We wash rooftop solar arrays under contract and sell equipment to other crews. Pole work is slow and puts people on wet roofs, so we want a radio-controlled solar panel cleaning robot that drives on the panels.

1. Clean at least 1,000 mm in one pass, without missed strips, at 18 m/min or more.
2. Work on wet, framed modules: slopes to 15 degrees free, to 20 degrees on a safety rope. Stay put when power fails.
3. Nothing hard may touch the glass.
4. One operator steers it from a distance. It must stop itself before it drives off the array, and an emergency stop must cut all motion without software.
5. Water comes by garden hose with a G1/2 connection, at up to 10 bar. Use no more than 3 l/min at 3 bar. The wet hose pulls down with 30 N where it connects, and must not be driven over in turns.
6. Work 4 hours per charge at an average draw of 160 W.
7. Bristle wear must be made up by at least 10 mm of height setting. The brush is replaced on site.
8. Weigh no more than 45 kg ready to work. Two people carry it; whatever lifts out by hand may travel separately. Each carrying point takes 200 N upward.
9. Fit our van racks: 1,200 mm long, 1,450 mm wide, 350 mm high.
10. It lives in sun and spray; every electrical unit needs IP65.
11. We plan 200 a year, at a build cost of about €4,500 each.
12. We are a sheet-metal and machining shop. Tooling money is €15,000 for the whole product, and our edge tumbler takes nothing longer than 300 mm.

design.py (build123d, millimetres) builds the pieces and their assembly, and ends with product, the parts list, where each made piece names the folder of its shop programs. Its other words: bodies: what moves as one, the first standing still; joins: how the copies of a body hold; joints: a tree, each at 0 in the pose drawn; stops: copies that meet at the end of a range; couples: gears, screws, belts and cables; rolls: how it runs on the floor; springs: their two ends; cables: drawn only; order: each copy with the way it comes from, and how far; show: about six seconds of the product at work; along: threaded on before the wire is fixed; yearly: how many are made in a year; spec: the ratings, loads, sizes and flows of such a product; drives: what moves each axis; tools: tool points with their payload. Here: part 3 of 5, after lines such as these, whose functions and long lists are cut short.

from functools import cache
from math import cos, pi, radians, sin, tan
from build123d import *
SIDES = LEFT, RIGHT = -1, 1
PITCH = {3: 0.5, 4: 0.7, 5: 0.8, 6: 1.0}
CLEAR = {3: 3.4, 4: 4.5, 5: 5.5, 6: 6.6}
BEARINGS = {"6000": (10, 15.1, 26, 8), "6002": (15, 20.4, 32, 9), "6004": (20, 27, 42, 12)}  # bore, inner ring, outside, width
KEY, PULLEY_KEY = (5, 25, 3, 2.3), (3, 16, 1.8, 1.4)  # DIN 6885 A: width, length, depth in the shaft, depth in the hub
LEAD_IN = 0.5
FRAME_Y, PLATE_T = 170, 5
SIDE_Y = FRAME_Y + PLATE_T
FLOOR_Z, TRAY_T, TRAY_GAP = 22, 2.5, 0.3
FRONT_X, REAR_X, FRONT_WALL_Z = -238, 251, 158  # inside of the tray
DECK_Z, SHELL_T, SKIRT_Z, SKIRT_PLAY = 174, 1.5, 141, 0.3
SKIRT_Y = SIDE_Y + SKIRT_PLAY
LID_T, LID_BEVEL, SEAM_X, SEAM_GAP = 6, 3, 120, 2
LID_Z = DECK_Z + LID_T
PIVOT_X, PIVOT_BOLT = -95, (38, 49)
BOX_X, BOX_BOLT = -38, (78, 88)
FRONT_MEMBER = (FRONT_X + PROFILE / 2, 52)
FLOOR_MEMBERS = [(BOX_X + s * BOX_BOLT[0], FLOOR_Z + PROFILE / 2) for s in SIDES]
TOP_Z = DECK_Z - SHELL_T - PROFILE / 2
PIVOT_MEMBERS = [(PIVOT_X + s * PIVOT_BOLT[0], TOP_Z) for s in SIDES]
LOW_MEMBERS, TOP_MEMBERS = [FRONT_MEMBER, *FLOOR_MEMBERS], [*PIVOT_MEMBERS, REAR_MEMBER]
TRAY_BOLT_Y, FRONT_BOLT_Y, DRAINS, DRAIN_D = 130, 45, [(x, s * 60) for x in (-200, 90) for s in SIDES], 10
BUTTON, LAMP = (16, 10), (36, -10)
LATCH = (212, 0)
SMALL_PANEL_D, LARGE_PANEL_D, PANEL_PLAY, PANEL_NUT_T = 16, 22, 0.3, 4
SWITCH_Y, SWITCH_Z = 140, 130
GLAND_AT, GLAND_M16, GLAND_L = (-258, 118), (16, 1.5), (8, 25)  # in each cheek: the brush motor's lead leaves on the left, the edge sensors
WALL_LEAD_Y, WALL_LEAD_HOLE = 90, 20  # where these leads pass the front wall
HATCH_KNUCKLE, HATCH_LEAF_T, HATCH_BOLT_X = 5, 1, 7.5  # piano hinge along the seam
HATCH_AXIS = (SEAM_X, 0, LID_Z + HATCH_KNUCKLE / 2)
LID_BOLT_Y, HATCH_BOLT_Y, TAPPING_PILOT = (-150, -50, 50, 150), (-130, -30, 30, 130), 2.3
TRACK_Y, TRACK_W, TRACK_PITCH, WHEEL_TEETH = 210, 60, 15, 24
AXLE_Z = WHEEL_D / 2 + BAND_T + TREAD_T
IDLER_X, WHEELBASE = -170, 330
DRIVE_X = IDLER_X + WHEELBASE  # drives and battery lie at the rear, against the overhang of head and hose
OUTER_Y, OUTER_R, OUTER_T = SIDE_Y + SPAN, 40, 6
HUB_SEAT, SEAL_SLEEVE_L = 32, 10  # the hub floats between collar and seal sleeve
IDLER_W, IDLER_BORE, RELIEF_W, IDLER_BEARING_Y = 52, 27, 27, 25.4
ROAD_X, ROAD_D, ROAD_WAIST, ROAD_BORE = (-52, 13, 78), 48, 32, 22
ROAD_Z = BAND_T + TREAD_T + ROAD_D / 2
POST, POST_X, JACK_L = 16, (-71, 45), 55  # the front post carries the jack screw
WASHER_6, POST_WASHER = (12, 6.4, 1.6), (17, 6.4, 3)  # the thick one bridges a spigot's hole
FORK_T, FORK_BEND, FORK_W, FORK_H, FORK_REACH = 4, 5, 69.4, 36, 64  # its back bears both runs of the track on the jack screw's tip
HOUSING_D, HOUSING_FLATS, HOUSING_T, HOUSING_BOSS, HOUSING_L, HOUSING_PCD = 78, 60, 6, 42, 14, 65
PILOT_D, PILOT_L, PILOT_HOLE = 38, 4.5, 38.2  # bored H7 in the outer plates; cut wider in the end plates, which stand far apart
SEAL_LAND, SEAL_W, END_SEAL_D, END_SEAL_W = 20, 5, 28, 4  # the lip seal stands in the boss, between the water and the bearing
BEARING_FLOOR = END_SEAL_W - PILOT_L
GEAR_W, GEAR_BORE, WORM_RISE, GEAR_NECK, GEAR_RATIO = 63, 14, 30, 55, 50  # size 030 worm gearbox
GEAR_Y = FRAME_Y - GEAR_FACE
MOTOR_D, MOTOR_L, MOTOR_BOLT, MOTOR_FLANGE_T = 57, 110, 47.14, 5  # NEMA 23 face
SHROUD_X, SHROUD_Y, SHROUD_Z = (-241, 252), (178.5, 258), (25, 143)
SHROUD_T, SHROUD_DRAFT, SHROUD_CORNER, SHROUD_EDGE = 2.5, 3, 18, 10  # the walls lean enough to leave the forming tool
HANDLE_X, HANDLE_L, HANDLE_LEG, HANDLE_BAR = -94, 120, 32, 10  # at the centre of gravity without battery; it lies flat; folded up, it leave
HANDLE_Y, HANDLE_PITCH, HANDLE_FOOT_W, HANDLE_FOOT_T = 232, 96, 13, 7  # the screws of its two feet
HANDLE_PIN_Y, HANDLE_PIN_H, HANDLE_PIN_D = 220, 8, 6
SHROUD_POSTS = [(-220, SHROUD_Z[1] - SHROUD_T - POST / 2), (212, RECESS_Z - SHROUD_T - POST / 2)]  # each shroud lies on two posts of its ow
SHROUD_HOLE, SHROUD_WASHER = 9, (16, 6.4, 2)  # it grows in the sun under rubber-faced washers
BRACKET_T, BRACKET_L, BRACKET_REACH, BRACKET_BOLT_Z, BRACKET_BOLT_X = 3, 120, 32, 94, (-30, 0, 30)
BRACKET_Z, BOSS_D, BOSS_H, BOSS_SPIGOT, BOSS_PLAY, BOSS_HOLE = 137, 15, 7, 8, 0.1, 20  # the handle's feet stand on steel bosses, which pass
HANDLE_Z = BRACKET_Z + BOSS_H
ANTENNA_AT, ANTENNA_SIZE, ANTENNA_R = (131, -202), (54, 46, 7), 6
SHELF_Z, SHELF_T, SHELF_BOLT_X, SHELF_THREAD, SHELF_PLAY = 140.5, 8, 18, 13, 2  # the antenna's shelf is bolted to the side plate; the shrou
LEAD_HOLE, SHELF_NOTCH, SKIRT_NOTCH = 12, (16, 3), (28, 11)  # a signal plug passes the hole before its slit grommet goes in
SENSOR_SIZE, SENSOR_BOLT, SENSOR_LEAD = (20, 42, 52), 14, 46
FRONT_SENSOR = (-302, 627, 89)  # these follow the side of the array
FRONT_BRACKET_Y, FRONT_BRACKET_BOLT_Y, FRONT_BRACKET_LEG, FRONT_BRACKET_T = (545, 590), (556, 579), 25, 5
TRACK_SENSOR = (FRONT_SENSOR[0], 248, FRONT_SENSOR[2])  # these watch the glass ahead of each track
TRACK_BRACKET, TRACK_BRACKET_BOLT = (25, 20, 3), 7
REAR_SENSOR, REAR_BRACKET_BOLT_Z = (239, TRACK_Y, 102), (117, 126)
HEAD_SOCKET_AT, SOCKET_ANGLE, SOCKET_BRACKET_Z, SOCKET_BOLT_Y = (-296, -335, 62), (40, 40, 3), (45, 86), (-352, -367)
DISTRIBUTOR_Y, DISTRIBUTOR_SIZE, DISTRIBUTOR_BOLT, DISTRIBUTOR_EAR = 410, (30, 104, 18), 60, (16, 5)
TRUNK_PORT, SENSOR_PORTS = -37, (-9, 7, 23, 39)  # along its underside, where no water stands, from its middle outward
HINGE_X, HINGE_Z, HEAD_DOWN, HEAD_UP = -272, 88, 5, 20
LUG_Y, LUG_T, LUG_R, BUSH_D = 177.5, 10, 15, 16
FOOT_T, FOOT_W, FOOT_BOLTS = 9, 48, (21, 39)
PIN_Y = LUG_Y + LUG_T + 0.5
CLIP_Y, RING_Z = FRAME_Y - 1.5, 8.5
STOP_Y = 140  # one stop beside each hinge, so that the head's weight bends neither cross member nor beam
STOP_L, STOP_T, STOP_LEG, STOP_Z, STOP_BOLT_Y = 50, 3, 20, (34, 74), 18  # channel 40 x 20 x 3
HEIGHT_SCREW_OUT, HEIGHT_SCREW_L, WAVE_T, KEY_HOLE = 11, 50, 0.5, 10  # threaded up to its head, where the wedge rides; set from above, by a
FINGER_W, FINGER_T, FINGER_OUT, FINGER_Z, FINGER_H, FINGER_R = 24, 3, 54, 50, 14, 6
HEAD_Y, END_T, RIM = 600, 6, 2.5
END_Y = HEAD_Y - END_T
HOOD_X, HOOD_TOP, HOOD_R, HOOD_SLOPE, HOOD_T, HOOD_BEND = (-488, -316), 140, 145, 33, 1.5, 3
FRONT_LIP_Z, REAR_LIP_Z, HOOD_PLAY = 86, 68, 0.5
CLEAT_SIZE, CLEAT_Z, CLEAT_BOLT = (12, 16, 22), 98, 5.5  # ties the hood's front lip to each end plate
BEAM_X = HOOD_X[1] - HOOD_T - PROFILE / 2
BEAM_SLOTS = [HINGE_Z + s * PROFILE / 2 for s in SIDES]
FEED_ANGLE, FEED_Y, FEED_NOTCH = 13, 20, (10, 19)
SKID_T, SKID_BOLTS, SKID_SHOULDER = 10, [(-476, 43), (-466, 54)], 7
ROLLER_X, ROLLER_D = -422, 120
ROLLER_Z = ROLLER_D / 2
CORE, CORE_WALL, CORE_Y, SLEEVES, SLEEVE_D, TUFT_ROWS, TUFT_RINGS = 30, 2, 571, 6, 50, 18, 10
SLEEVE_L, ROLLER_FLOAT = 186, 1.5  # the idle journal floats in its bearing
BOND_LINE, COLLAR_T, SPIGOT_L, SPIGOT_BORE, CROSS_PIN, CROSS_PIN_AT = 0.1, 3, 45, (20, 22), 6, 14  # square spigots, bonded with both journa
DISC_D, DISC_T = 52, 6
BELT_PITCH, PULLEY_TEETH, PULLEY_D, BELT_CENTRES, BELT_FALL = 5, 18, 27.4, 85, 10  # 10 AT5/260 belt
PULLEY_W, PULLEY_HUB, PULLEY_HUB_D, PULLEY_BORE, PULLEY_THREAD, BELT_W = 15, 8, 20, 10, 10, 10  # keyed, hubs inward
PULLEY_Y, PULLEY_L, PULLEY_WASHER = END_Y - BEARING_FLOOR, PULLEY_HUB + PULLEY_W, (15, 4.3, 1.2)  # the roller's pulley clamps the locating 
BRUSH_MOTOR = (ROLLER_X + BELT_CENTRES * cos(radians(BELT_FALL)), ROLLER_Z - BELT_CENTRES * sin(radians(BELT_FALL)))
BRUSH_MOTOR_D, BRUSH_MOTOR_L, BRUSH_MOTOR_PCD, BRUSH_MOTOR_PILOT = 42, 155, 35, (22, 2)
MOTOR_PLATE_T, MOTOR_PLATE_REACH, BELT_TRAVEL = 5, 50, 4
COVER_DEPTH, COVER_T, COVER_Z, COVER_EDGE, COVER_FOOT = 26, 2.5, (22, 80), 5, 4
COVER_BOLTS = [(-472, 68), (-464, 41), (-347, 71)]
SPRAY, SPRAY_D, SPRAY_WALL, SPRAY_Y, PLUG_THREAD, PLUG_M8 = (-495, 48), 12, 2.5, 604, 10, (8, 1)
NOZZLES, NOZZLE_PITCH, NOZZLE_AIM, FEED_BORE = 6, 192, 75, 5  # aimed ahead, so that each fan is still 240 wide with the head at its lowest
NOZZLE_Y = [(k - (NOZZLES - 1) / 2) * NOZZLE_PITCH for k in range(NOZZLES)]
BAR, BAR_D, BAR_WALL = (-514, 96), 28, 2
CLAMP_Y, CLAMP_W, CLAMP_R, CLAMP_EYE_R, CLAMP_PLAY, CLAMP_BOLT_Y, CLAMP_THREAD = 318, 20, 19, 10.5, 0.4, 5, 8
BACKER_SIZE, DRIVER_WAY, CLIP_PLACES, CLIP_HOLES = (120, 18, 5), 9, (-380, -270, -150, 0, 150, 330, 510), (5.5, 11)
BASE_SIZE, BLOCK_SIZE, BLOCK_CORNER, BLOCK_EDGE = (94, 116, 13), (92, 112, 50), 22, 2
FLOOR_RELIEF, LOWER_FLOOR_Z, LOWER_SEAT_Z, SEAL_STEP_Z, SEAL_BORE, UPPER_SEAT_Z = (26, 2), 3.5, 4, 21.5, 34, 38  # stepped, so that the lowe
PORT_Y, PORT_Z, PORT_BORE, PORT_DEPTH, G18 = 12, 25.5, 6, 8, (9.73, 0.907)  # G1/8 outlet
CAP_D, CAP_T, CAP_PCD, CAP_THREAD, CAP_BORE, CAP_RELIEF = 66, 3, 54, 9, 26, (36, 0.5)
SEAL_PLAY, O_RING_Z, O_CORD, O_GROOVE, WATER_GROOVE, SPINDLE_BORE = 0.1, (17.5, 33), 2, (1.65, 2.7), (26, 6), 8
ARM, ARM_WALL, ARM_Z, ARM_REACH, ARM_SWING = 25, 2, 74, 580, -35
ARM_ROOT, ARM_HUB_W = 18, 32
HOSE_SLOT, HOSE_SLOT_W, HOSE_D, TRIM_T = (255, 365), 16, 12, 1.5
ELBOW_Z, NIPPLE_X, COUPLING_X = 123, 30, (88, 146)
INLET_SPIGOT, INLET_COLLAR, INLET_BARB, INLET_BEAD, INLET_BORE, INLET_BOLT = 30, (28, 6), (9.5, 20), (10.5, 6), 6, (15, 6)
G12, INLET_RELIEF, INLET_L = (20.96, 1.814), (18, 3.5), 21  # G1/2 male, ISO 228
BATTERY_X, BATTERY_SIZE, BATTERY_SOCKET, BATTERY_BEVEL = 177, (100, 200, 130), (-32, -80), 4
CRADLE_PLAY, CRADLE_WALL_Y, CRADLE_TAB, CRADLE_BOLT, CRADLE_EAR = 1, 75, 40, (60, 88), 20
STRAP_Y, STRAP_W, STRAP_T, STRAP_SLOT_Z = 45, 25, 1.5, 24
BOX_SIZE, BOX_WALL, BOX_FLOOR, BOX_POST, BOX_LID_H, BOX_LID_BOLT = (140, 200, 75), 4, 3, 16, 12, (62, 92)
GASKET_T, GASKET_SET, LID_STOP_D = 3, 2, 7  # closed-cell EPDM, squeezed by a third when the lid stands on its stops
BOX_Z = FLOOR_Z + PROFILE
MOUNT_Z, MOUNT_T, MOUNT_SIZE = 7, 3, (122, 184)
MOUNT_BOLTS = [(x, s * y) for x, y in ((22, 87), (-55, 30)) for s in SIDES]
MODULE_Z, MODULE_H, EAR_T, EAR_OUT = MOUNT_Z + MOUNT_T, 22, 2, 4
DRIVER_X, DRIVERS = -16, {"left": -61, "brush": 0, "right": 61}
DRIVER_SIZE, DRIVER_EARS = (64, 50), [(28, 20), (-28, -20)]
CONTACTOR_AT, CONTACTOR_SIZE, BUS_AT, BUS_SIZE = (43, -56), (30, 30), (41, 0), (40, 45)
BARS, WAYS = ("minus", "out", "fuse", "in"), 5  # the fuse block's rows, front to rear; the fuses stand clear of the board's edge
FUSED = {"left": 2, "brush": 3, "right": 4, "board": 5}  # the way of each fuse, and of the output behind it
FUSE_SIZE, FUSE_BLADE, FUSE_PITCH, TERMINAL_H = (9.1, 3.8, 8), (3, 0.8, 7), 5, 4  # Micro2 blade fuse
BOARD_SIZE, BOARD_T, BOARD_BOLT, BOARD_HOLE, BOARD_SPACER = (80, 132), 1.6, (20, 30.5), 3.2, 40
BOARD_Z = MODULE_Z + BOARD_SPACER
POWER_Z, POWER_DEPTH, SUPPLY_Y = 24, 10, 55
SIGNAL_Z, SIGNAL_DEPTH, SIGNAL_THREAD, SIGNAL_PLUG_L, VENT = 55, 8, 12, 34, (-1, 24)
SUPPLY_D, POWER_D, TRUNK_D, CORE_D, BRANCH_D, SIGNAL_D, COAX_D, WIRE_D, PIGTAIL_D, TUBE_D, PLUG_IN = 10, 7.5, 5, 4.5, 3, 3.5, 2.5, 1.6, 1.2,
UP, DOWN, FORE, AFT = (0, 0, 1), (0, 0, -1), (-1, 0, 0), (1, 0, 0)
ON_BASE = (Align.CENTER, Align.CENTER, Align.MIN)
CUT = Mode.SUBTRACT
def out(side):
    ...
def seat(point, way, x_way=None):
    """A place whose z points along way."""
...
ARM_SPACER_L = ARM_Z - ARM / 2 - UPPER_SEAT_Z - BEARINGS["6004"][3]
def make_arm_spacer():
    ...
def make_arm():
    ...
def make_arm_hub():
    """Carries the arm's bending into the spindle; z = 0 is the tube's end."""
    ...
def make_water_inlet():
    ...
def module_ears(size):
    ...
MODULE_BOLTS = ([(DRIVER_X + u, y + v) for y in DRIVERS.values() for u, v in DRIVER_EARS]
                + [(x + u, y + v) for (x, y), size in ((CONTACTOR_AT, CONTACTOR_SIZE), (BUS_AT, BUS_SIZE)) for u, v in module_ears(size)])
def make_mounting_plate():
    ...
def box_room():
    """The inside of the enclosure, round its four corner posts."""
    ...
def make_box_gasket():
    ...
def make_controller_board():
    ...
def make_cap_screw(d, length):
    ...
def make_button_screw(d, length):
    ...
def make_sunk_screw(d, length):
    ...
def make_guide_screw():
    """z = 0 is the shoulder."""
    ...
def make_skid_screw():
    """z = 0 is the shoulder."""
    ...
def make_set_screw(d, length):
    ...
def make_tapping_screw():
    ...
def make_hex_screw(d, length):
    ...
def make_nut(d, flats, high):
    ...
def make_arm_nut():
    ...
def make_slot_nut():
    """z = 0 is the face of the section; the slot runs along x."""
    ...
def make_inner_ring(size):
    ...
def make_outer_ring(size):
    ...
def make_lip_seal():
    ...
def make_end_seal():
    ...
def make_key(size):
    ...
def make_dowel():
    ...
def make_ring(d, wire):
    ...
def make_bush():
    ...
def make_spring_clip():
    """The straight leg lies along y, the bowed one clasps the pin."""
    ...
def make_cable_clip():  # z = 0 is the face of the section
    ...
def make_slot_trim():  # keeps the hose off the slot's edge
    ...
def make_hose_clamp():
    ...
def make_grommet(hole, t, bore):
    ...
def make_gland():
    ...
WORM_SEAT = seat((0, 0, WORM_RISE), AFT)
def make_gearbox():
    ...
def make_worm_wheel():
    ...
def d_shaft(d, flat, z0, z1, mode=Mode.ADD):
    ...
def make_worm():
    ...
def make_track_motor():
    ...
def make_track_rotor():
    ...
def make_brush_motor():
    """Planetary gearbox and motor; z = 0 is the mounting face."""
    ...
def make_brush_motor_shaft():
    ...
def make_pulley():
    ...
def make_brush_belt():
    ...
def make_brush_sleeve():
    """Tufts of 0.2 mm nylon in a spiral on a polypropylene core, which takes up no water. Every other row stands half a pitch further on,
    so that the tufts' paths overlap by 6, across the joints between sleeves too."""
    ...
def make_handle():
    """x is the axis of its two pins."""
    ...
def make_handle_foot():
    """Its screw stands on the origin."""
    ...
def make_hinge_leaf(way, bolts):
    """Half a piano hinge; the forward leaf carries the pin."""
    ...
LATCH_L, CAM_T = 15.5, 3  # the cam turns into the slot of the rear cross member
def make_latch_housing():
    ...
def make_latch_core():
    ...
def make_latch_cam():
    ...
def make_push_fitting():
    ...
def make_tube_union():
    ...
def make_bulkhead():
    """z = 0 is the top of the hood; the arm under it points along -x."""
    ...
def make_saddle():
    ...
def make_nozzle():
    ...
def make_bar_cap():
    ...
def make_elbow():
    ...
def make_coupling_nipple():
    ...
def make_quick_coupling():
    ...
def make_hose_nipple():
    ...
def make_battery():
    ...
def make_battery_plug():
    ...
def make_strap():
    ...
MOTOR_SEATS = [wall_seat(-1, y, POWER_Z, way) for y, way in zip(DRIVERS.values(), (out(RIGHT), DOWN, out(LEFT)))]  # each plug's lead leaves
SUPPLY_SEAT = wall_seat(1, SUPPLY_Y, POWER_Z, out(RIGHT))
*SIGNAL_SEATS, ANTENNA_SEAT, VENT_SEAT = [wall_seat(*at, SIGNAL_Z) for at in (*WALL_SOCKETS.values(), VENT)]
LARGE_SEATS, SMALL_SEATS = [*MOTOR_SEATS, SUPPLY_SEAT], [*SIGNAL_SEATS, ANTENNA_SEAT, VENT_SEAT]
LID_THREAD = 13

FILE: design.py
def make_control_box():
    with BuildPart() as box:
        with BuildSketch():
            RectangleRounded(*BOX_SIZE[:2], 6)
        extrude(amount=BOX_SIZE[2])
        with BuildSketch():
            RectangleRounded(2 * BOX_BOLT[0] + 16, BOX_SIZE[1], 6)
        extrude(amount=BOX_FLOOR)
        with BuildSketch(Plane.XY.offset(BOX_FLOOR)):
            add(box_room())
        extrude(amount=BOX_SIZE[2], mode=CUT)
        with Locations(*MOUNT_BOLTS):
            rod(9, BOX_FLOOR, MOUNT_Z)
            rod(3, MOUNT_Z - 5.5, MOUNT_Z, CUT)
        holes(corners(*BOX_BOLT), CLEAR[5])
        holes([(*at, BOX_SIZE[2]) for at in corners(*BOX_LID_BOLT)], 4, LID_THREAD)
        holes(LARGE_SEATS, LARGE_PANEL_D, BOX_WALL)
        holes(SMALL_SEATS, SIGNAL_THREAD, BOX_WALL)
    return box.part


def make_box_lid():  # its deep rim keeps it flat between the screws
    with BuildPart() as lid:
        with BuildSketch():
            RectangleRounded(*BOX_SIZE[:2], 6)
        extrude(amount=BOX_LID_H)
        chamfer(lid.edges().group_by(Axis.Z)[-1], 1.5)
        extrude(box_room(), BOX_LID_H - BOX_FLOOR, mode=CUT)
        with Locations(*corners(*BOX_LID_BOLT)):
            rod(LID_STOP_D, -GASKET_SET, 0)
        holes(corners(*BOX_LID_BOLT), CLEAR[4])
    return lid.part


def make_wall_fitting(d, high):  # signal socket, antenna socket or vent
    with BuildPart() as fitting:
        rod(SIGNAL_THREAD, -SIGNAL_DEPTH, 0)
        hexagon(15, 0, 4)
        rod(d, 4, high)
        chamfer(rims(fitting, (d, high)), LEAD_IN)
    return fitting.part


M8_PLUG, M12_PLUG, SMA_PLUG, NOSE_END = (8, 1), (12, 1), (6.35, 0.706), 12  # coupling threads


def make_signal_plug(d):
    with BuildPart() as plug:
        rod(10, 4, 17)
        rod(8, 17, SIGNAL_PLUG_L)
        chamfer(rims(plug, (8, SIGNAL_PLUG_L)), 1.5)
        rod(d, 4, NOSE_END + 1, CUT)
    return plug.part


PORTS = [(TRUNK_PORT, M12_PLUG), *[(y, M8_PLUG) for y in SENSOR_PORTS]]
PORT_L, ANGLED_MID, ANGLED_DROP = 8, 18, 16
PORT_LEADS = [(LEFT, 1), (LEFT, -1), (LEFT, -1), (LEFT, -1), (RIGHT, -1)]  # each plug's lead leaves to this side, and rearward or under the beam
PORT_SEATS = [seat((DISTRIBUTOR_SIZE[0] / 2, y, DISTRIBUTOR_SIZE[2] / 2), AFT, (0, -side, -back)) for (y, _), (side, back) in zip(PORTS, PORT_LEADS)]


def make_distributor():  # z = 0 lies on the hood's rear lip, x points down
    with BuildPart() as box:
        with BuildSketch():
            RectangleRounded(*DISTRIBUTOR_SIZE[:2], 3)
        extrude(amount=DISTRIBUTOR_SIZE[2])
        with BuildSketch():
            SlotCenterToCenter(2 * DISTRIBUTOR_BOLT, DISTRIBUTOR_EAR[0], rotation=90)
        extrude(amount=DISTRIBUTOR_EAR[1])
        for at, (_, (d, _)) in zip(PORT_SEATS, PORTS):
            with Locations(at):
                rod(d, 0, PORT_L)
        holes([(0, s * DISTRIBUTOR_BOLT) for s in SIDES], CLEAR[5])
    return box.part


def make_angled_plug(d):  # its lead leaves against x
    with BuildPart() as plug:
        rod(d + 3, 0, PORT_L + 3)
        rod(d + 1, PORT_L + 3, ANGLED_MID + 6)
        with Locations(seat((0, 0, ANGLED_MID), FORE)):
            rod(8, 0, ANGLED_DROP)
        rod(d, 0, PORT_L + 1, CUT)
    return plug.part


def make_driver():
    x, y = DRIVER_SIZE[0] / 2, DRIVER_SIZE[1] / 2
    with BuildPart() as driver:
        block((-x, x), (-y, y), (0, EAR_T))
        block((8 - x, x - 8), (-y, y), (EAR_T, MODULE_H))
        block((x - 8, x), (-14, 14), (EAR_T, MODULE_H))  # motor and signal terminals
        with GridLocations(4, 1, 7, 1):
            block((-1, 1), (-12, 12), (MODULE_H - 6, MODULE_H), CUT)
        holes(DRIVER_EARS, CLEAR[3])
    return driver.part

def make_module(size, terminals):  # contactor, or the body of the fuse block
    pitch = [v / count for v, count in zip(size, terminals)]
    with BuildPart() as module:
        Box(12, size[1] + 4 * EAR_OUT, EAR_T, align=ON_BASE)
        Box(*size, MODULE_H - TERMINAL_H, align=ON_BASE)
        with GridLocations(*pitch, *terminals):
            Box(pitch[0] - 2, pitch[1] - 2, MODULE_H, align=ON_BASE)
        holes(module_ears(size), CLEAR[3])
    return module.part


def on_block(bar, way):
    """A place on the fuse block, from its middle; the ways count from the left."""
    return ((BARS.index(bar) - (len(BARS) - 1) / 2) * BUS_SIZE[0] / len(BARS), (way - (WAYS + 1) / 2) * BUS_SIZE[1] / WAYS)


FUSE_SEATS = [Pos(*on_block("fuse", way), MODULE_H - TERMINAL_H) for way in FUSED.values()]


def make_fuse():
    with BuildPart() as fuse:
        Box(*FUSE_SIZE, align=ON_BASE)
        with Locations(*[(s * FUSE_PITCH / 2, 0, -FUSE_BLADE[2]) for s in SIDES]):
            Box(*FUSE_BLADE, align=ON_BASE)
    return fuse.part


def make_fuse_block():
    with BuildPart() as fuses:
        add(make_module(BUS_SIZE, (len(BARS), 1)))
        with Locations((*on_block("fuse", (WAYS + 1) / 2), MODULE_H - TERMINAL_H)):
            Box(BUS_SIZE[0] / len(BARS), BUS_SIZE[1], TERMINAL_H, align=ON_BASE, mode=CUT)
        with Locations(*FUSE_SEATS):
            add(make_fuse(), mode=CUT)
    return fuses.part


def make_board_spacer():
    with BuildPart() as spacer:
        hexagon(5.5, 0, BOARD_SPACER)
        rod(3, -5, 0)
        rod(3, BOARD_SPACER - 8, BOARD_SPACER, CUT)
    return spacer.part


def make_sensor():
    with BuildPart() as sensor:
        with BuildSketch():
            RectangleRounded(*SENSOR_SIZE[:2], 5)
        extrude(amount=-SENSOR_SIZE[2])
        chamfer(sensor.edges().group_by(Axis.Z)[0], 1.5)
        holes([(0, s * 9.5, -SENSOR_SIZE[2]) for s in SIDES], 14, 1.5)
        holes([(0, s * SENSOR_BOLT) for s in SIDES], 4, 8)
    return sensor.part


def make_antenna():
    with BuildPart() as antenna:
        with BuildSketch():
            RectangleRounded(*ANTENNA_SIZE[:2], ANTENNA_R)
        extrude(amount=ANTENNA_SIZE[2])
        chamfer(antenna.edges().group_by(Axis.Z)[-1], 1.5)
    return antenna.part


PANEL_DEPTH, STOP_DEPTH, SWITCH_DEPTH, SOCKET_DEPTH, SOCKET_GLAND = 26, 42, 45, 20, (16, 14)


def make_panel_unit(high):  # start button or lamp
    with BuildPart() as unit:
        rod(SMALL_PANEL_D, -PANEL_DEPTH, 0)
        rod(20, 0, 2.5)
        rod(16, 2.5, high)
        fillet(rims(unit, (16, high)), 2)
    return unit.part


def make_stop_button():
    with BuildPart() as button:
        rod(LARGE_PANEL_D, -STOP_DEPTH, 0)
        rod(28, 0, 5)
        rod(16, 5, 14)
        rod(34, 14, 26)
        fillet(rims(button, (34, 26)), 7)
    return button.part


def make_main_switch():
    with BuildPart() as switch:
        block((-18, 18), (-18, 18), (-SWITCH_DEPTH, 0))
        rod(LARGE_PANEL_D, 0, 10)
        block((-10, 10), (-3, 3), (10, 26))
    return switch.part


def make_power_socket(depth):
    with BuildPart() as socket:
        rod(LARGE_PANEL_D, -depth, 0)
        rod(28, 0, 3)
        d_shaft(20, 9, 3, 13)
    return socket.part


def make_head_socket():  # the brush motor's one jacket enters through the gland at its back
    with BuildPart() as socket:
        add(make_power_socket(SOCKET_DEPTH))
        rod(SOCKET_GLAND[0], -SOCKET_DEPTH - SOCKET_GLAND[1], -SOCKET_DEPTH)
    return socket.part


PLUG_MID, PLUG_DROP = 24, 22


def make_power_plug():  # right-angled
    with BuildPart() as plug:
        rod(27, 3, 15)
        rod(22, 15, PLUG_MID + 11)
        block((-PLUG_DROP, 0), (-9, 9), (PLUG_MID - 7, PLUG_MID + 7))
        d_shaft(20, 9, 3, 13.5, CUT)
    return plug.part


# ======== Places
def upright(x, y, z):
    """For pieces drawn in side view: their x stays, their y points up, their z to the left."""
    return seat((x, y, z), out(LEFT))


def across(x, y, z, side):
    """On one side of the robot, with z pointing outward (side) or inward (-side)."""
    return seat((x, y, z), out(side))


def slot_seat(point, way):
    return seat(point, way, out(RIGHT))


def stand_off(places, height):
    return [place * Pos(0, 0, height) for place in places]


def in_box(x, y, z):
    return (BOX_X + x, y, BOX_Z + z)


BOX = Pos(BOX_X, 0, BOX_Z)
PIVOT = Pos(PIVOT_X, 0, DECK_Z)
SWIVEL = PIVOT * Rot(0, 0, ARM_SWING)
ARM_AXIS = SWIVEL * Pos(0, 0, ARM_Z)
DRIVE_AXES = [across(DRIVE_X, s * TRACK_Y, AXLE_Z, s) for s in SIDES]
GEARBOXES = [Pos(DRIVE_X, s * GEAR_Y, AXLE_Z) * Rot(0, 0, 180) for s in SIDES]
MOTORS = [box * WORM_SEAT * Pos(0, 0, GEAR_NECK) for box in GEARBOXES]
INNER_HOUSINGS = [across(DRIVE_X, s * SIDE_Y, AXLE_Z, s) for s in SIDES]
OUTER_HOUSINGS = [across(DRIVE_X, s * OUTER_Y, AXLE_Z, -s) for s in SIDES]
ROLLER_HOUSINGS = [across(ROLLER_X, s * END_Y, ROLLER_Z, -s) for s in SIDES]
HOUSINGS = INNER_HOUSINGS + OUTER_HOUSINGS + ROLLER_HOUSINGS
HOUSED_BEARINGS = stand_off(HOUSINGS, BEARING_FLOOR)
IDLERS = [upright(IDLER_X, s * TRACK_Y, AXLE_Z) for s in SIDES]
IDLER_ENDS = [idler * end for idler in IDLERS for end in both_ends(IDLER_BEARING_Y)]  # each wheel's right end, then its left
ROAD_WHEELS = [upright(x, s * TRACK_Y, ROAD_Z) for s in SIDES for x in ROAD_X]
ROAD_ENDS = [wheel * end for wheel in ROAD_WHEELS for end in both_ends(IDLER_W / 2)]
BEARINGS_6002 = HOUSED_BEARINGS + stand_off(IDLER_ENDS, -BEARINGS["6002"][3]) + [SWIVEL * Pos(0, 0, LOWER_SEAT_Z)]
BEARINGS_6000 = stand_off(ROAD_ENDS, -BEARINGS["6000"][3])
STUBS = [across(ROLLER_X, s * CORE_Y, ROLLER_Z, s) for s in SIDES]
PULLEYS = [upright(x, -PULLEY_Y, z) for x, z in ((ROLLER_X, ROLLER_Z), BRUSH_MOTOR)]
BRUSH_FACE = upright(BRUSH_MOTOR[0], MOTOR_PLATE_T - END_Y, BRUSH_MOTOR[1])
CLAMPS = [upright(BAR[0], s * CLAMP_Y, BAR[1]) for s in SIDES]
PINS = [across(HINGE_X, s * PIN_Y, HINGE_Z, s) for s in SIDES]
FRONT_SENSORS = [Pos(FRONT_SENSOR[0], s * FRONT_SENSOR[1], FRONT_SENSOR[2]) for s in SIDES]
REAR_SENSORS = [Pos(REAR_SENSOR[0], s * REAR_SENSOR[1], REAR_SENSOR[2]) for s in SIDES]
TRACK_SENSORS = [Pos(TRACK_SENSOR[0], s * TRACK_SENSOR[1], TRACK_SENSOR[2]) for s in SIDES]
HEIGHT_SCREWS = [Pos(HEIGHT_SCREW_X, s * STOP_Y, STOP_Z[1]) for s in SIDES]
HEAD_SOCKET = seat(HEAD_SOCKET_AT, out(RIGHT), (-1, 0, -1))  # its plug's lead leaves upward and back
DISTRIBUTOR = seat((HOOD_X[1], DISTRIBUTOR_Y, BEAM_SLOTS[0]), AFT, DOWN)
TRUNK_SEAT, *SENSOR_SEATS = [DISTRIBUTOR * at for at in PORT_SEATS]
GLANDS = [across(GLAND_AT[0], s * SIDE_Y, GLAND_AT[1], s) for s in SIDES]
FUSE_BLOCK = BOX * Pos(*BUS_AT, MODULE_Z)
SLEEVE_Y = [(k + 0.5) * SLEEVE_L - CORE_Y for k in range(SLEEVES)]  # pressed against the left splash disc
UNION = Pos(-298, 38, 182) * Rot(0, -107, 0)


def for_side(s):
    """Turns a piece of the right side round for the left."""
    return Rot(0, 0, 90 - 90 * s)


HANDLES = [Pos(HANDLE_X, s * HANDLE_PIN_Y, HANDLE_Z + HANDLE_PIN_H) * for_side(s) for s in SIDES]
HANDLE_FEET = [Pos(HANDLE_X + t * HANDLE_PITCH / 2, s * HANDLE_Y, HANDLE_Z) * for_side(s) for s in SIDES for t in SIDES]

# slot nuts, each where its screw enters the section
FLOOR_NUTS = [slot_seat((x, s * TRAY_BOLT_Y, FLOOR_Z), DOWN) for x, _ in FLOOR_MEMBERS for s in SIDES]
FRONT_NUTS = [slot_seat((FRONT_X, s * FRONT_BOLT_Y, FRONT_MEMBER[1]), FORE) for s in SIDES]
REAR_NUTS = [slot_seat((REAR_X, s * TRAY_BOLT_Y, TOP_Z), AFT) for s in SIDES]
STOP_NUTS = [slot_seat((FRONT_X, s * STOP_Y + t * STOP_BOLT_Y, FRONT_MEMBER[1]), FORE) for s in SIDES for t in SIDES]
BOX_NUTS = [slot_seat((x, s * BOX_BOLT[1], BOX_Z), UP) for x, _ in FLOOR_MEMBERS for s in SIDES]
PIVOT_NUTS = [slot_seat((x, s * PIVOT_BOLT[1], DECK_Z - SHELL_T), UP) for x, _ in PIVOT_MEMBERS for s in SIDES]
BEAM_NUTS = {part: [slot_seat((HOOD_X[1] - HOOD_T, y, z), AFT) for y, z in row] for part, row in BEAM_BOLTS.items()}


def plate_screws(points, inner=True, outer=True):
    """Into both ends of what stands between side plate and outer plate: left inner, left outer, right inner, right outer."""
    faces = [(FRAME_Y, -1)] * inner + [(OUTER_Y + OUTER_T, 1)] * outer
    return [across(x, s * y, z, s * way) for s in SIDES for y, way in faces for x, z in points]


if __name__ == "__main__":
    side_plate, outer_plate, member, track, housing = make_side_plate(), make_outer_plate(), make_cross_member(), make_track(), make_bearing_housing()
    shaft, drive_wheel, idler, idler_axle, fork = make_drive_shaft(), make_drive_wheel(), make_idler(), make_idler_axle(), make_tension_fork()
    road_wheel, road_axle, road_spacer, wheel_spacer, post = make_road_wheel(), make_road_axle(), make_road_spacer(), make_wheel_spacer(), make_post()
    gearbox, worm, worm_wheel, motor, rotor, key = make_gearbox(), make_worm(), make_worm_wheel(), make_track_motor(), make_track_rotor(), make_key(KEY)
    handle, handle_bracket, rear_bracket, sensor, jack = make_handle(), make_handle_bracket(), make_rear_sensor_bracket(), make_sensor(), make_hex_screw(6, JACK_L)
    lug, pin, bush, clip, ring, clamp = make_head_lug(), make_hinge_pin(), make_bush(), make_spring_clip(), make_ring(24, 1.6), make_bar_clamp()
    brush, disc, dowel, pulley, nozzle, bar_cap = make_brush_sleeve(), make_splash_disc(), make_dowel(), make_pulley(), make_nozzle(), make_bar_cap()
    lip_seal, end_seal, slot_nut, tapping, sunk = make_lip_seal(), make_end_seal(), make_slot_nut(), make_tapping_screw(), make_sunk_screw(5, 20)
    driver, spacer, box_socket, power_plug = make_driver(), make_board_spacer(), make_power_socket(POWER_DEPTH), make_power_plug()
    signal_socket, signal_plug, motor_screw = make_wall_fitting(M8_PLUG[0], NOSE_END), make_signal_plug(M8_PLUG[0]), make_sunk_screw(4, 12)
    grommet, washer_5, washer_6 = make_grommet(LEAD_HOLE, PLATE_T, SIGNAL_D + 0.3), sleeve(10, 5.3, 1), sleeve(*WASHER_6)
    boss, skid, skid_screw, gland, fuse, sensor_plug = make_handle_boss(), make_skid(), make_skid_screw(), make_gland(), make_fuse(), make_angled_plug(M8_PLUG[0])
    stop_bracket, stop_slide, finger, gearbox_housing, cable_clip = make_stop_bracket(), make_stop_slide(), make_stop_finger(), make_gearbox_housing(), make_cable_clip()
    cap, button = make_cap_screw, make_button_screw
    post_screws = plate_screws([(x, AXLE_Z) for x in POST_X]) + plate_screws(SHROUD_POSTS, outer=False)
    shroud_screws = [Pos(x, s * TRACK_Y, z + POST / 2 + SHROUD_T) for s in SIDES for x, z in SHROUD_POSTS]
    motor_clamps = [BRUSH_FACE * Pos(*at, MOTOR_PLATE_T + END_T) for at in MOTOR_CLAMP_AT]
    bracket_bolts = [across(HANDLE_X + x, s * (OUTER_Y - BRACKET_T), BRACKET_BOLT_Z, -s) for s in SIDES for x in BRACKET_BOLT_X]  # their low heads clear the idler
    idler_screws = plate_screws([(IDLER_X, AXLE_Z)], inner=False)
    cradle_bolts = [Pos(BATTERY_X + x, y, FLOOR_Z) for x, y in corners(*CRADLE_BOLT)]
    sensor_tops = stand_off(FRONT_SENSORS, FRONT_BRACKET_T) + stand_off(REAR_SENSORS, BRACKET_T) + stand_off(TRACK_SENSORS, TRACK_BRACKET[2])
    battery = Pos(BATTERY_X, 0, FLOOR_Z + TRAY_T)
    latch = Pos(*LATCH, LID_Z)
    assembly = Compound(children=[
        Pos(0, 0, 0) * make_floor_tray(),  # Floor tray-1
        *[upright(0, y, 0) * side_plate for y in (-FRAME_Y, SIDE_Y)],  # Side plate
        *[upright(x, 0, z) * member for x, z in LOW_MEMBERS + TOP_MEMBERS],  # Cross member
        *[at * slot_nut for at in FLOOR_NUTS + FRONT_NUTS + REAR_NUTS + STOP_NUTS + BOX_NUTS + PIVOT_NUTS + sum(BEAM_NUTS.values(), [])],  # Slot nut
        *[at * button(5, 8) for at in stand_off(FLOOR_NUTS + FRONT_NUTS + REAR_NUTS, TRAY_T)],  # Tray screw
        *[across(x, s * SIDE_Y, z, s) * button(5, 16) for s in SIDES for x, z in LOW_MEMBERS],  # Frame screw
        *[across(x, s * (SKIRT_Y + SHELL_T), z, s) * button(5, 20) for s in SIDES for x, z in TOP_MEMBERS],  # Shell screw
        Pos(0, 0, 0) * make_shell(),  # Shell-1
        Pos(0, 0, DECK_Z) * make_lid(),  # Lid-1
        Pos(0, 0, DECK_Z) * make_hatch(),  # Hatch-1
        Pos(HATCH_AXIS) * make_hinge_leaf(-1, LID_BOLT_Y),  # Fixed leaf-1
        Pos(HATCH_AXIS) * make_hinge_leaf(1, HATCH_BOLT_Y),  # Moving leaf-1
        *[Pos(SEAM_X + s * HATCH_BOLT_X, y, LID_Z + HATCH_LEAF_T) * tapping for s, row in zip(SIDES, (LID_BOLT_Y, HATCH_BOLT_Y)) for y in row],  # Leaf screw
        latch * make_latch_housing(),  # Latch housing-1
        latch * make_latch_core(),  # Latch core-1
        latch * Pos(0, 0, -LATCH_L - CAM_T) * make_latch_cam(),  # Latch cam-1
        latch * seat((0, 0, -LATCH_L - CAM_T), DOWN) * button(4, 8),  # Cam screw-1
        Pos(0, -SHROUD_Y[0], 0) * make_left_shroud(),  # Left shroud-1
        Pos(0, SHROUD_Y[0], 0) * make_right_shroud(),  # Right shroud-1
        *[at * sleeve(*SHROUD_WASHER) for at in shroud_screws],  # Shroud washer
        *[at * button(6, 16) for at in stand_off(shroud_screws, SHROUD_WASHER[2])],  # Shroud screw
        *[Pos(HANDLE_X, s * OUTER_Y, BRACKET_Z) * for_side(s) * handle_bracket for s in SIDES],  # Handle bracket
        *[at * button(5, 10) for at in bracket_bolts],  # Bracket screw
        *[at * boss for at in stand_off(HANDLE_FEET, -BOSS_H)],  # Handle boss
        *[at * handle for at in HANDLES],  # Handle
        *[at * make_handle_foot() for at in HANDLE_FEET],  # Handle foot
        *[at * button(5, 16) for at in stand_off(HANDLE_FEET, HANDLE_FOOT_T)],  # Handle screw
        Pos(ANTENNA_AT[0], -SIDE_Y, SHELF_Z - SHELF_T) * make_antenna_shelf(),  # Antenna shelf-1
        *[across(x, -FRAME_Y, z, RIGHT) * button(4, 16) for x, z in SHELF_BOLTS],  # Shelf screw
        Pos(*ANTENNA_AT, SHELF_Z) * make_antenna(),  # Antenna-1

        *[upright(0, y, 0) * outer_plate for y in (-OUTER_Y, OUTER_Y + OUTER_T)],  # Outer plate
        *[upright(IDLER_X, s * TRACK_Y, AXLE_Z) * track for s in SIDES],  # Track
        *[upright(IDLER_X, s * TRACK_Y, AXLE_Z) * make_track_cord() for s in SIDES],  # Track cord
        *[at * gearbox for at in GEARBOXES],  # Gearbox
        *[at * WORM_SEAT * worm for at in GEARBOXES],  # Worm
        *[across(DRIVE_X, s * GEAR_Y, AXLE_Z, s) * worm_wheel for s in SIDES],  # Worm wheel
        *[at * motor for at in MOTORS],  # Track motor
        *[at * rotor for at in MOTORS],  # Track rotor
        *[at * Pos(x, y, MOTOR_FLANGE_T) * cap(4, 12) for at in MOTORS for x, y in corners(MOTOR_BOLT / 2, MOTOR_BOLT / 2)],  # Motor screw
        *[at * gearbox_housing for at in INNER_HOUSINGS],  # Gearbox housing
        *[at * housing for at in OUTER_HOUSINGS + ROLLER_HOUSINGS],  # Bearing housing
        *[at * Pos(x, y, HOUSING_T) * cap(6, 20) for at in INNER_HOUSINGS for x, y in bolt_circle(HOUSING_PCD, 45)],  # Gearbox screw
        *[at * Pos(x, y, HOUSING_T) * cap(6, 12) for at in OUTER_HOUSINGS + ROLLER_HOUSINGS for x, y in bolt_circle(HOUSING_PCD, 45)],  # Housing screw
        *[at * lip_seal for at in stand_off(HOUSINGS, HOUSING_L - SEAL_W)],  # Lip seal
        *[at * end_seal for at in stand_off(OUTER_HOUSINGS + ROLLER_HOUSINGS[1:], -PILOT_L)],  # End seal
        *[at * make_outer_ring("6002") for at in BEARINGS_6002],  # Outer ring 6002
        *[at * make_inner_ring("6002") for at in BEARINGS_6002],  # Inner ring 6002
        *[at * shaft for at in DRIVE_AXES],  # Drive shaft
        *[at * Pos(d / 2 - KEY[2], 0, z) * key for at in DRIVE_AXES for z, d in SHAFT_KEYS],  # Key
        *[at * drive_wheel for at in DRIVE_AXES],  # Drive wheel
        *[at * make_seal_sleeve() for at in stand_off(DRIVE_AXES, HUB_SEAT / 2)],  # Seal sleeve
        *[at * wheel_spacer for at in IDLER_ENDS],  # Wheel spacer
        *[at * idler for at in IDLERS],  # Idler
        *[at * idler_axle for at in IDLERS],  # Idler axle
        *[Pos(IDLER_X, s * TRACK_Y, AXLE_Z) * Rot(0, 0, 180) * fork for s in SIDES],  # Tension fork
        *[at * washer_6 for at in idler_screws],  # Idler washer
        *[at * button(6, 16) for at in stand_off(idler_screws, WASHER_6[2])],  # Idler screw
        *[across(IDLER_X, s * SIDE_Y, AXLE_Z, -s) * make_guide_screw() for s in SIDES],  # Guide screw
        *[upright(x, s * TRACK_Y, AXLE_Z) * post for s in SIDES for x in POST_X],  # Post
        *[seat((x, s * TRACK_Y, z), out(LEFT), UP) * post for s in SIDES for x, z in SHROUD_POSTS],  # Post
        *[at * sleeve(*POST_WASHER) for at in post_screws],  # Post washer
        *[at * button(6, 16) for at in stand_off(post_screws, POST_WASHER[2])],  # Post screw
        *[seat((IDLER_X + FORK_REACH + JACK_L, s * TRACK_Y, AXLE_Z), AFT) * jack for s in SIDES],  # Jack screw
        *[seat((POST_X[0] + POST / 2, s * TRACK_Y, AXLE_Z), AFT) * make_nut(6, 10, 5.2) for s in SIDES],  # Jack nut
        *[at * road_wheel for at in ROAD_WHEELS],  # Road wheel
        *[at * road_axle for at in ROAD_WHEELS],  # Road axle
        *[at * road_spacer for at in ROAD_ENDS],  # Road spacer
        *[at * make_outer_ring("6000") for at in BEARINGS_6000],  # Outer ring 6000
        *[at * make_inner_ring("6000") for at in BEARINGS_6000],  # Inner ring 6000
        *[at * button(5, 16) for at in plate_screws([(x, ROAD_Z) for x in ROAD_X])],  # Axle screw

        *[seat((WALL_X, s * STOP_Y, STOP_Z[1]), UP, FORE) * stop_bracket for s in SIDES],  # Stop bracket
        *[at * cap(5, 10) for at in stand_off(STOP_NUTS, TRAY_T + STOP_T)],  # Stop screw
        *[seat((WEDGE_TOP[0], s * STOP_Y, WEDGE_TOP[1]), UP, FORE) * stop_slide for s in SIDES],  # Stop slide
        *[at * sleeve(*WASHER_6[:2], WAVE_T) for at in HEIGHT_SCREWS],  # Height washer
        *[at * cap(6, HEIGHT_SCREW_L) for at in stand_off(HEIGHT_SCREWS, WAVE_T)],  # Height screw
        *[at * seat((0, 0, -STOP_H), DOWN) * make_nut(6, 10, 7) for at in HEIGHT_SCREWS],  # Height nut
        *[across(UP_STOP[0], s * SIDE_Y, UP_STOP[1], s) * cap(6, 12) for s in SIDES],  # Lift stop
        *[across(UP_STOP[0], s * FRAME_Y, UP_STOP[1], -s) * make_nut(6, 10, 7) for s in SIDES],  # Lift stop nut
        *[at * pin for at in PINS],  # Hinge pin
        *[at * seat((0, 0, RING_Z + 12), AFT) * ring for at in PINS],  # Pull ring
        *[seat((HINGE_X, s * CLIP_Y, HINGE_Z), out(RIGHT)) * clip for s in SIDES],  # Spring clip

        upright(BEAM_X, 0, HINGE_Z) * make_head_beam(),  # Head beam-1
        Pos(0, 0, 0) * make_hood(),  # Hood-1
        upright(0, -END_Y, 0) * make_left_end_plate(),  # Left end plate-1
        upright(0, END_Y, 0) * make_right_end_plate(),  # Right end plate-1
        *[across(x, s * HEAD_Y, z, s) * sunk for s in SIDES for x, z in END_BOLTS],  # Beam screw
        *[upright(0, s * (END_Y - SKID_T / 2), 0) * skid for s in SIDES],  # Skid
        *[across(x, s * END_Y, z, -s) * skid_screw for s in SIDES for x, z in SKID_BOLTS],  # Skid screw
        *[Pos(CLEAT_X, s * CLEAT_Y, CLEAT_Z) * make_hood_cleat() for s in SIDES],  # Hood cleat
        *[seat((HOOD_X[0], s * CLEAT_Y, CLEAT_Z - CLEAT_BOLT), FORE) * button(5, 12) for s in SIDES],  # Cleat screw
        *[across(HINGE_X, s * LUG_Y, HINGE_Z, s) * lug for s in SIDES],  # Head lug
        *[across(HINGE_X, s * LUG_Y, HINGE_Z, s) * bush for s in SIDES],  # Hinge bush
        *[at * cap(5, 16) for at in stand_off(BEAM_NUTS["lug"], HOOD_T + FOOT_T)],  # Lug screw
        *[upright(HOOD_X[1], s * STOP_Y, 0) * finger for s in SIDES],  # Stop finger
        *[at * cap(5, 16) for at in stand_off(BEAM_NUTS["finger"][:2], HOOD_T + FOOT_T)],  # Lower finger screw
        *[at * button(5, 10) for at in stand_off(BEAM_NUTS["finger"][2:], HOOD_T + FINGER_T)],  # Upper finger screw
        *[at * button(5, 12) for at in stand_off(BEAM_NUTS["sensor"], HOOD_T + FRONT_BRACKET_T)],  # Lip screw
        Pos(HOOD_X[1], -FRONT_SENSOR[1], FRONT_SENSOR[2] + FRONT_BRACKET_T) * make_left_sensor_bracket(),  # Left sensor bracket-1
        Pos(HOOD_X[1], FRONT_SENSOR[1], FRONT_SENSOR[2] + FRONT_BRACKET_T) * make_right_sensor_bracket(),  # Right sensor bracket-1
        *[seat((HOOD_X[1], s * TRACK_SENSOR[1], TRACK_SENSOR[2]), DOWN) * make_track_sensor_bracket() for s in SIDES],  # Track sensor bracket
        *[at * button(5, 10) for at in stand_off(BEAM_NUTS["track sensor"], HOOD_T + TRACK_BRACKET[2])],  # Track bracket screw
        Pos(HOOD_X[1], HEAD_SOCKET_AT[1], 0) * make_socket_bracket(),  # Socket bracket-1
        *[at * button(5, 10) for at in stand_off(BEAM_NUTS["socket"], HOOD_T + SOCKET_ANGLE[2])],  # Socket bracket screw
        DISTRIBUTOR * make_distributor(),  # Sensor distributor-1
        *[at * button(5, 12) for at in stand_off(BEAM_NUTS["distributor"], HOOD_T + DISTRIBUTOR_EAR[1])],  # Distributor screw
        *[at * sensor_plug for at in SENSOR_SEATS],  # Sensor plug
        TRUNK_SEAT * make_angled_plug(M12_PLUG[0]),  # Trunk plug-1
        *[slot_seat((BEAM_X, y, REAR_LIP_Z), DOWN) * cable_clip for y in CLIP_PLACES],  # Cable clip

        upright(ROLLER_X, 0, ROLLER_Z) * make_roller_tube(),  # Roller tube-1
        *[upright(ROLLER_X, y, ROLLER_Z) * brush for y in SLEEVE_Y],  # Brush sleeve
        upright(ROLLER_X, CORE_Y, ROLLER_Z) * make_brush_spring(),  # Brush spring-1
        STUBS[0] * make_drive_stub(),  # Drive stub-1
        STUBS[1] * make_idle_stub(),  # Idle stub-1
        *[at * seat((-CORE / 2, 0, -CROSS_PIN_AT), AFT) * dowel for at in STUBS],  # Cross pin
        *[at * disc for at in STUBS],  # Splash disc
        *[at * seat((SEAL_LAND / 2 + 6, 0, DISC_T / 2), AFT) * make_set_screw(3, 6) for at in STUBS],  # Disc screw
        BRUSH_FACE * make_brush_motor(),  # Brush motor-1
        BRUSH_FACE * make_brush_motor_shaft(),  # Brush motor shaft-1
        BRUSH_FACE * make_motor_plate(),  # Motor plate-1
        *[BRUSH_FACE * Pos(x, y, MOTOR_PLATE_T) * motor_screw for x, y in bolt_circle(BRUSH_MOTOR_PCD, 45)],  # Brush motor screw
        *[at * washer_5 for at in motor_clamps],  # Slide washer
        *[at * button(5, 12) for at in stand_off(motor_clamps, 1)],  # Slide screw
        *[at * pulley for at in PULLEYS],  # Pulley
        *[at * Pos(PULLEY_BORE / 2 - PULLEY_KEY[2], 0, PULLEY_L / 2) * make_key(PULLEY_KEY) for at in PULLEYS],  # Pulley key
        *[at * sleeve(*PULLEY_WASHER) for at in stand_off(PULLEYS, PULLEY_L)],  # Pulley washer
        *[at * button(4, 10) for at in stand_off(PULLEYS, PULLEY_L + PULLEY_WASHER[2])],  # Pulley screw
        upright(ROLLER_X, -PULLEY_Y - PULLEY_HUB - PULLEY_W / 2, ROLLER_Z) * Rot(0, 0, -BELT_FALL) * make_brush_belt(),  # Brush belt-1
        upright(0, -HEAD_Y, 0) * make_belt_cover(),  # Belt cover-1
        *[upright(x, -HEAD_Y - COVER_FOOT, z) * cap(4, 10) for x, z in COVER_BOLTS],  # Cover screw
        *[at * clamp for at in CLAMPS],  # Bar clamp
        *[slot_seat((HOOD_X[0] + HOOD_T, s * CLAMP_Y, BAR[1]), AFT) * make_clamp_backer() for s in SIDES],  # Clamp backer
        *[at * seat((CLAMP_BACK + HOOD_T + BACKER_SIZE[2], 0, t * CLAMP_BOLT_Y), AFT) * button(4, 12) for at in CLAMPS for t in SIDES],  # Clamp screw
        *[at * seat((0, -BAR_D / 2 - 5, 0), out(LEFT)) * make_set_screw(4, 5) for at in CLAMPS],  # Bar screw
        *[at * seat((CLAMP_EYE[0] - SPRAY_D / 2 - 5, CLAMP_EYE[1], 0), FORE) * make_set_screw(4, 5) for at in CLAMPS],  # Spray bar screw
        upright(BAR[0], 0, BAR[1]) * make_carry_bar(),  # Carry bar-1
        *[across(BAR[0], s * (CLAMP_Y + CLAMP_W / 2), BAR[1], s) * bar_cap for s in SIDES],  # Bar cap
        upright(SPRAY[0], 0, SPRAY[1]) * make_spray_bar(),  # Spray bar-1
        *[across(SPRAY[0], s * SPRAY_Y, SPRAY[1], s) * make_set_screw(PLUG_M8[0], 8) for s in SIDES],  # Bar plug
        *[Pos(SPRAY[0], y, SPRAY[1]) * Rot(0, 180 + NOZZLE_AIM, 0) * Pos(0, 0, SPRAY_D / 2) * nozzle for y in NOZZLE_Y],  # Nozzle
        upright(SPRAY[0], FEED_Y, SPRAY[1]) * make_saddle(),  # Feed saddle-1
        upright(0, FEED_Y, 0) * make_feed_pipe(),  # Feed pipe-1
        FEED_SEAT * make_bulkhead(),  # Bulkhead elbow-1
        FEED_SEAT * make_nut(SMALL_PANEL_D, 19, PANEL_NUT_T),  # Bulkhead nut-1
        UNION * make_tube_union(),  # Tube union-1

        PIVOT * make_pivot_block(),  # Pivot block-1
        *[at * cap(5, 20) for at in stand_off(PIVOT_NUTS, SHELL_T + BASE_SIZE[2])],  # Pivot screw
        PIVOT * Pos(0, 0, BLOCK_SIZE[2]) * make_pivot_cap(),  # Pivot cap-1
        *[PIVOT * Pos(x, y, BLOCK_SIZE[2] + CAP_T) * button(4, 10) for x, y in bolt_circle(CAP_PCD, 45)],  # Cap screw
        PIVOT * seat((-BLOCK_SIZE[0] / 2, PORT_Y, PORT_Z), FORE) * make_push_fitting(),  # Push fitting-1
        SWIVEL * make_spindle(),  # Spindle-1
        SWIVEL * Pos(0, 0, O_RING_Z[0]) * make_ring(SEAL_BORES[0] - O_CORD, O_CORD),  # Lower O-ring-1
        SWIVEL * Pos(0, 0, O_RING_Z[1]) * make_ring(SEAL_BORES[1] - O_CORD, O_CORD),  # Upper O-ring-1
        SWIVEL * Pos(0, 0, UPPER_SEAT_Z) * make_outer_ring("6004"),  # Outer ring 6004-1
        SWIVEL * Pos(0, 0, UPPER_SEAT_Z) * make_inner_ring("6004"),  # Inner ring 6004-1
        ARM_AXIS * Pos(0, 0, -ARM / 2 - ARM_SPACER_L) * make_arm_spacer(),  # Arm spacer-1
        ARM_AXIS * make_arm(),  # Arm-1
        ARM_AXIS * seat((ARM_ROOT, 0, 0), AFT) * make_arm_hub(),  # Arm hub-1
        ARM_AXIS * seat((-NECK_D / 2 - 8, 0, 0), FORE) * make_set_screw(5, 8),  # Arm screw-1
        ARM_AXIS * Pos(0, 0, ARM / 2) * make_arm_nut(),  # Arm nut-1
        ARM_AXIS * Pos(sum(HOSE_SLOT) / 2, 0, ARM / 2) * make_slot_trim(),  # Slot trim-1
        ARM_AXIS * seat((ARM_REACH - INLET_SPIGOT - 10, 0, 0), AFT) * make_hose_clamp(),  # Hose clamp-1
        SWIVEL * Pos(0, 0, ELBOW_Z) * make_elbow(),  # Elbow-1
        SWIVEL * seat((NIPPLE_X, 0, ELBOW_Z), AFT) * make_coupling_nipple(),  # Coupling nipple-1
        SWIVEL * seat((COUPLING_X[0], 0, ELBOW_Z), AFT) * make_quick_coupling(),  # Quick coupling-1
        ARM_AXIS * seat((ARM_REACH, 0, 0), AFT) * make_water_inlet(),  # Water inlet-1
        ARM_AXIS * across(ARM_REACH - INLET_BOLT[0], -ARM / 2, INLET_BOLT[1], LEFT) * cap(3, 30),  # Inlet screw-1
        ARM_AXIS * across(ARM_REACH - INLET_BOLT[0], ARM / 2, INLET_BOLT[1], RIGHT) * make_nut(3, 5.5, 4),  # Inlet nut-1
        ARM_AXIS * seat((ARM_REACH + INLET_L - 11, 0, 0), AFT) * make_hose_nipple(),  # Hose nipple-1

        Pos(BATTERY_X, 0, FLOOR_Z) * make_battery_cradle(),  # Battery cradle-1
        *[at * seat((0, 0, -TRAY_T), DOWN) * button(5, 12) for at in cradle_bolts],  # Cradle screw
        *[at * make_nut(5, 8, 6.2) for at in stand_off(cradle_bolts, TRAY_T)],  # Cradle nut
        battery * make_battery(),  # Battery-1
        battery * Pos(*BATTERY_SOCKET, BATTERY_SIZE[2]) * make_battery_plug(),  # Battery plug-1
        Pos(BATTERY_X, STRAP_Y, FLOOR_Z) * make_strap(),  # Battery strap-1
        BOX * make_control_box(),  # Control box-1
        *[at * cap(5, 8) for at in stand_off(BOX_NUTS, BOX_FLOOR)],  # Box screw
        BOX * Pos(0, 0, MOUNT_Z) * make_mounting_plate(),  # Mounting plate-1
        *[BOX * Pos(x, y, MODULE_Z) * cap(3, 8) for x, y in MOUNT_BOLTS],  # Plate screw
        *[BOX * Pos(DRIVER_X, y, MODULE_Z) * Rot(0, 0, 180) * driver for y in DRIVERS.values()],  # Motor driver
        BOX * Pos(*CONTACTOR_AT, MODULE_Z) * make_module(CONTACTOR_SIZE, (2, 2)),  # Contactor-1
        FUSE_BLOCK * make_fuse_block(),  # Fuse block-1
        *[FUSE_BLOCK * at * fuse for at in FUSE_SEATS[:-1]],  # Driver fuse
        FUSE_BLOCK * FUSE_SEATS[-1] * fuse,  # Board fuse-1
        *[BOX * Pos(x, y, MODULE_Z + EAR_T) * cap(3, 6) for x, y in MODULE_BOLTS],  # Module screw
        *[BOX * Pos(x, y, MODULE_Z) * spacer for x, y in corners(*BOARD_BOLT)],  # Board spacer
        BOX * Pos(0, 0, BOARD_Z) * make_controller_board(),  # Controller board-1
        *[BOX * Pos(x, y, BOARD_Z + BOARD_T) * cap(3, 6) for x, y in corners(*BOARD_BOLT)],  # Board screw
        *[BOX * at * box_socket for at in MOTOR_SEATS],  # Motor socket
        *[BOX * at * power_plug for at in MOTOR_SEATS],  # Motor plug
        BOX * SUPPLY_SEAT * box_socket,  # Supply socket-1
        BOX * SUPPLY_SEAT * power_plug,  # Supply plug-1
        *[BOX * at * signal_socket for at in SIGNAL_SEATS],  # Signal socket
        *[BOX * at * signal_plug for at in SIGNAL_SEATS],  # Signal plug
        BOX * ANTENNA_SEAT * make_wall_fitting(SMA_PLUG[0], NOSE_END),  # Antenna socket-1
        BOX * ANTENNA_SEAT * make_signal_plug(SMA_PLUG[0]),  # Antenna plug-1
        BOX * VENT_SEAT * make_wall_fitting(14, 8),  # Box vent-1
        BOX * Pos(0, 0, BOX_SIZE[2]) * make_box_gasket(),  # Box gasket-1
        BOX * Pos(0, 0, BOX_SIZE[2] + GASKET_SET) * make_box_lid(),  # Box lid-1
        *[BOX * Pos(x, y, BOX_SIZE[2] + GASKET_SET + BOX_LID_H) * cap(4, 25) for x, y in corners(*BOX_LID_BOLT)],  # Box lid screw
        Pos(*BUTTON, LID_Z) * make_panel_unit(7),  # Start button-1
        Pos(*LAMP, LID_Z) * make_panel_unit(9),  # Lamp-1
        *[seat(at, DOWN) * make_nut(SMALL_PANEL_D, 19, PANEL_NUT_T) for at in ((*BUTTON, DECK_Z - SHELL_T), (*LAMP, DECK_Z - SHELL_T), (*LATCH, DECK_Z))],  # Small panel nut
        seat((REAR_X, -SWITCH_Y, SWITCH_Z), AFT) * make_main_switch(),  # Main switch-1
        seat((REAR_X + TRAY_T, SWITCH_Y, SWITCH_Z), AFT) * make_stop_button(),  # Emergency stop-1
        HEAD_SOCKET * make_head_socket(),  # Head socket-1
        HEAD_SOCKET * power_plug,  # Head plug-1
        *[seat(at, way) * make_nut(LARGE_PANEL_D, 27, PANEL_NUT_T) for at, way in (((REAR_X + TRAY_T, -SWITCH_Y, SWITCH_Z), AFT), ((REAR_X, SWITCH_Y, SWITCH_Z), FORE))],  # Large panel nut
        HEAD_SOCKET * seat((0, 0, -SOCKET_ANGLE[2]), DOWN) * make_nut(LARGE_PANEL_D, 27, PANEL_NUT_T),  # Large panel nut-3
        *[at * gland for at in GLANDS],  # Gland
        *[seat((WALL_X, s * WALL_LEAD_Y, GLAND_AT[1]), FORE) * make_grommet(WALL_LEAD_HOLE, TRAY_T, POWER_D + 0.3) for s in SIDES],  # Wall grommet
        *[Pos(REAR_SENSOR[0], s * SIDE_Y, REAR_SENSOR[2]) * for_side(s) * rear_bracket for s in SIDES],  # Rear sensor bracket
        *[across(REAR_SENSOR[0], s * (SIDE_Y + BRACKET_T), z, s) * button(4, 8) for s in SIDES for z in REAR_BRACKET_BOLT_Z],  # Rear bracket screw
        *[at * sensor for at in FRONT_SENSORS + REAR_SENSORS + TRACK_SENSORS],  # Edge sensor
        *[at * Pos(0, t * SENSOR_BOLT, 0) * button(4, 10) for at in sensor_tops for t in SIDES],  # Sensor screw
        *[across(x, s * SIDE_Y, z, s) * grommet for s, (x, z) in ((LEFT, LEAD_HOLES[0]), (RIGHT, LEAD_HOLES[0]), (LEFT, LEAD_HOLES[1]))],  # Grommet
    ])


# ======== The product
def some(name, *numbers):
    return [f"{name}-{n}" for n in numbers]


def span(name, first, last):
    return some(name, *range(first, last + 1))


def ones(*names):
    return [f"{name}-1" for name in names]


def rings(size, *numbers):
    return some(f"Outer ring {size}", *numbers) + some(f"Inner ring {size}", *numbers)


def thread(male, d, pitch, start, end):
    return {"male": male, "d": d, "pitch": pitch, "from": list(start), "to": list(end)}


def on_axis(male, d, pitch, z0, z1):
    return [thread(male, d, pitch, (0, 0, z0), (0, 0, z1))]


def tapped_at(places, d, depth, pitch=None):
    return [thread(False, d, pitch or PITCH[d], at.position, (at * Pos(0, 0, -depth)).position) for at in places]


def bought(name, grams, finish, material=None, **more):
    return {"bought": name, "grams": grams, "finish": finish, **({"material": material} if material else {}), **more}


SHEET, PLATE, SECTION, STAINLESS, TURNED, ACETAL = "aluminium 5052-H32", "aluminium 6061-T6", "aluminium 6063-T6", "stainless steel 304", "stainless steel 303", "acetal (POM)"
BRIGHT, STEEL, BLACK, SLATE, LIME = "aluminium", "stainless steel", "#1c1d20 paint", "#464a52 paint", "#c9d60f plastic"
DARK, RUBBER, CAST = "#1c1d20 plastic", "black rubber", "#8d949b paint"
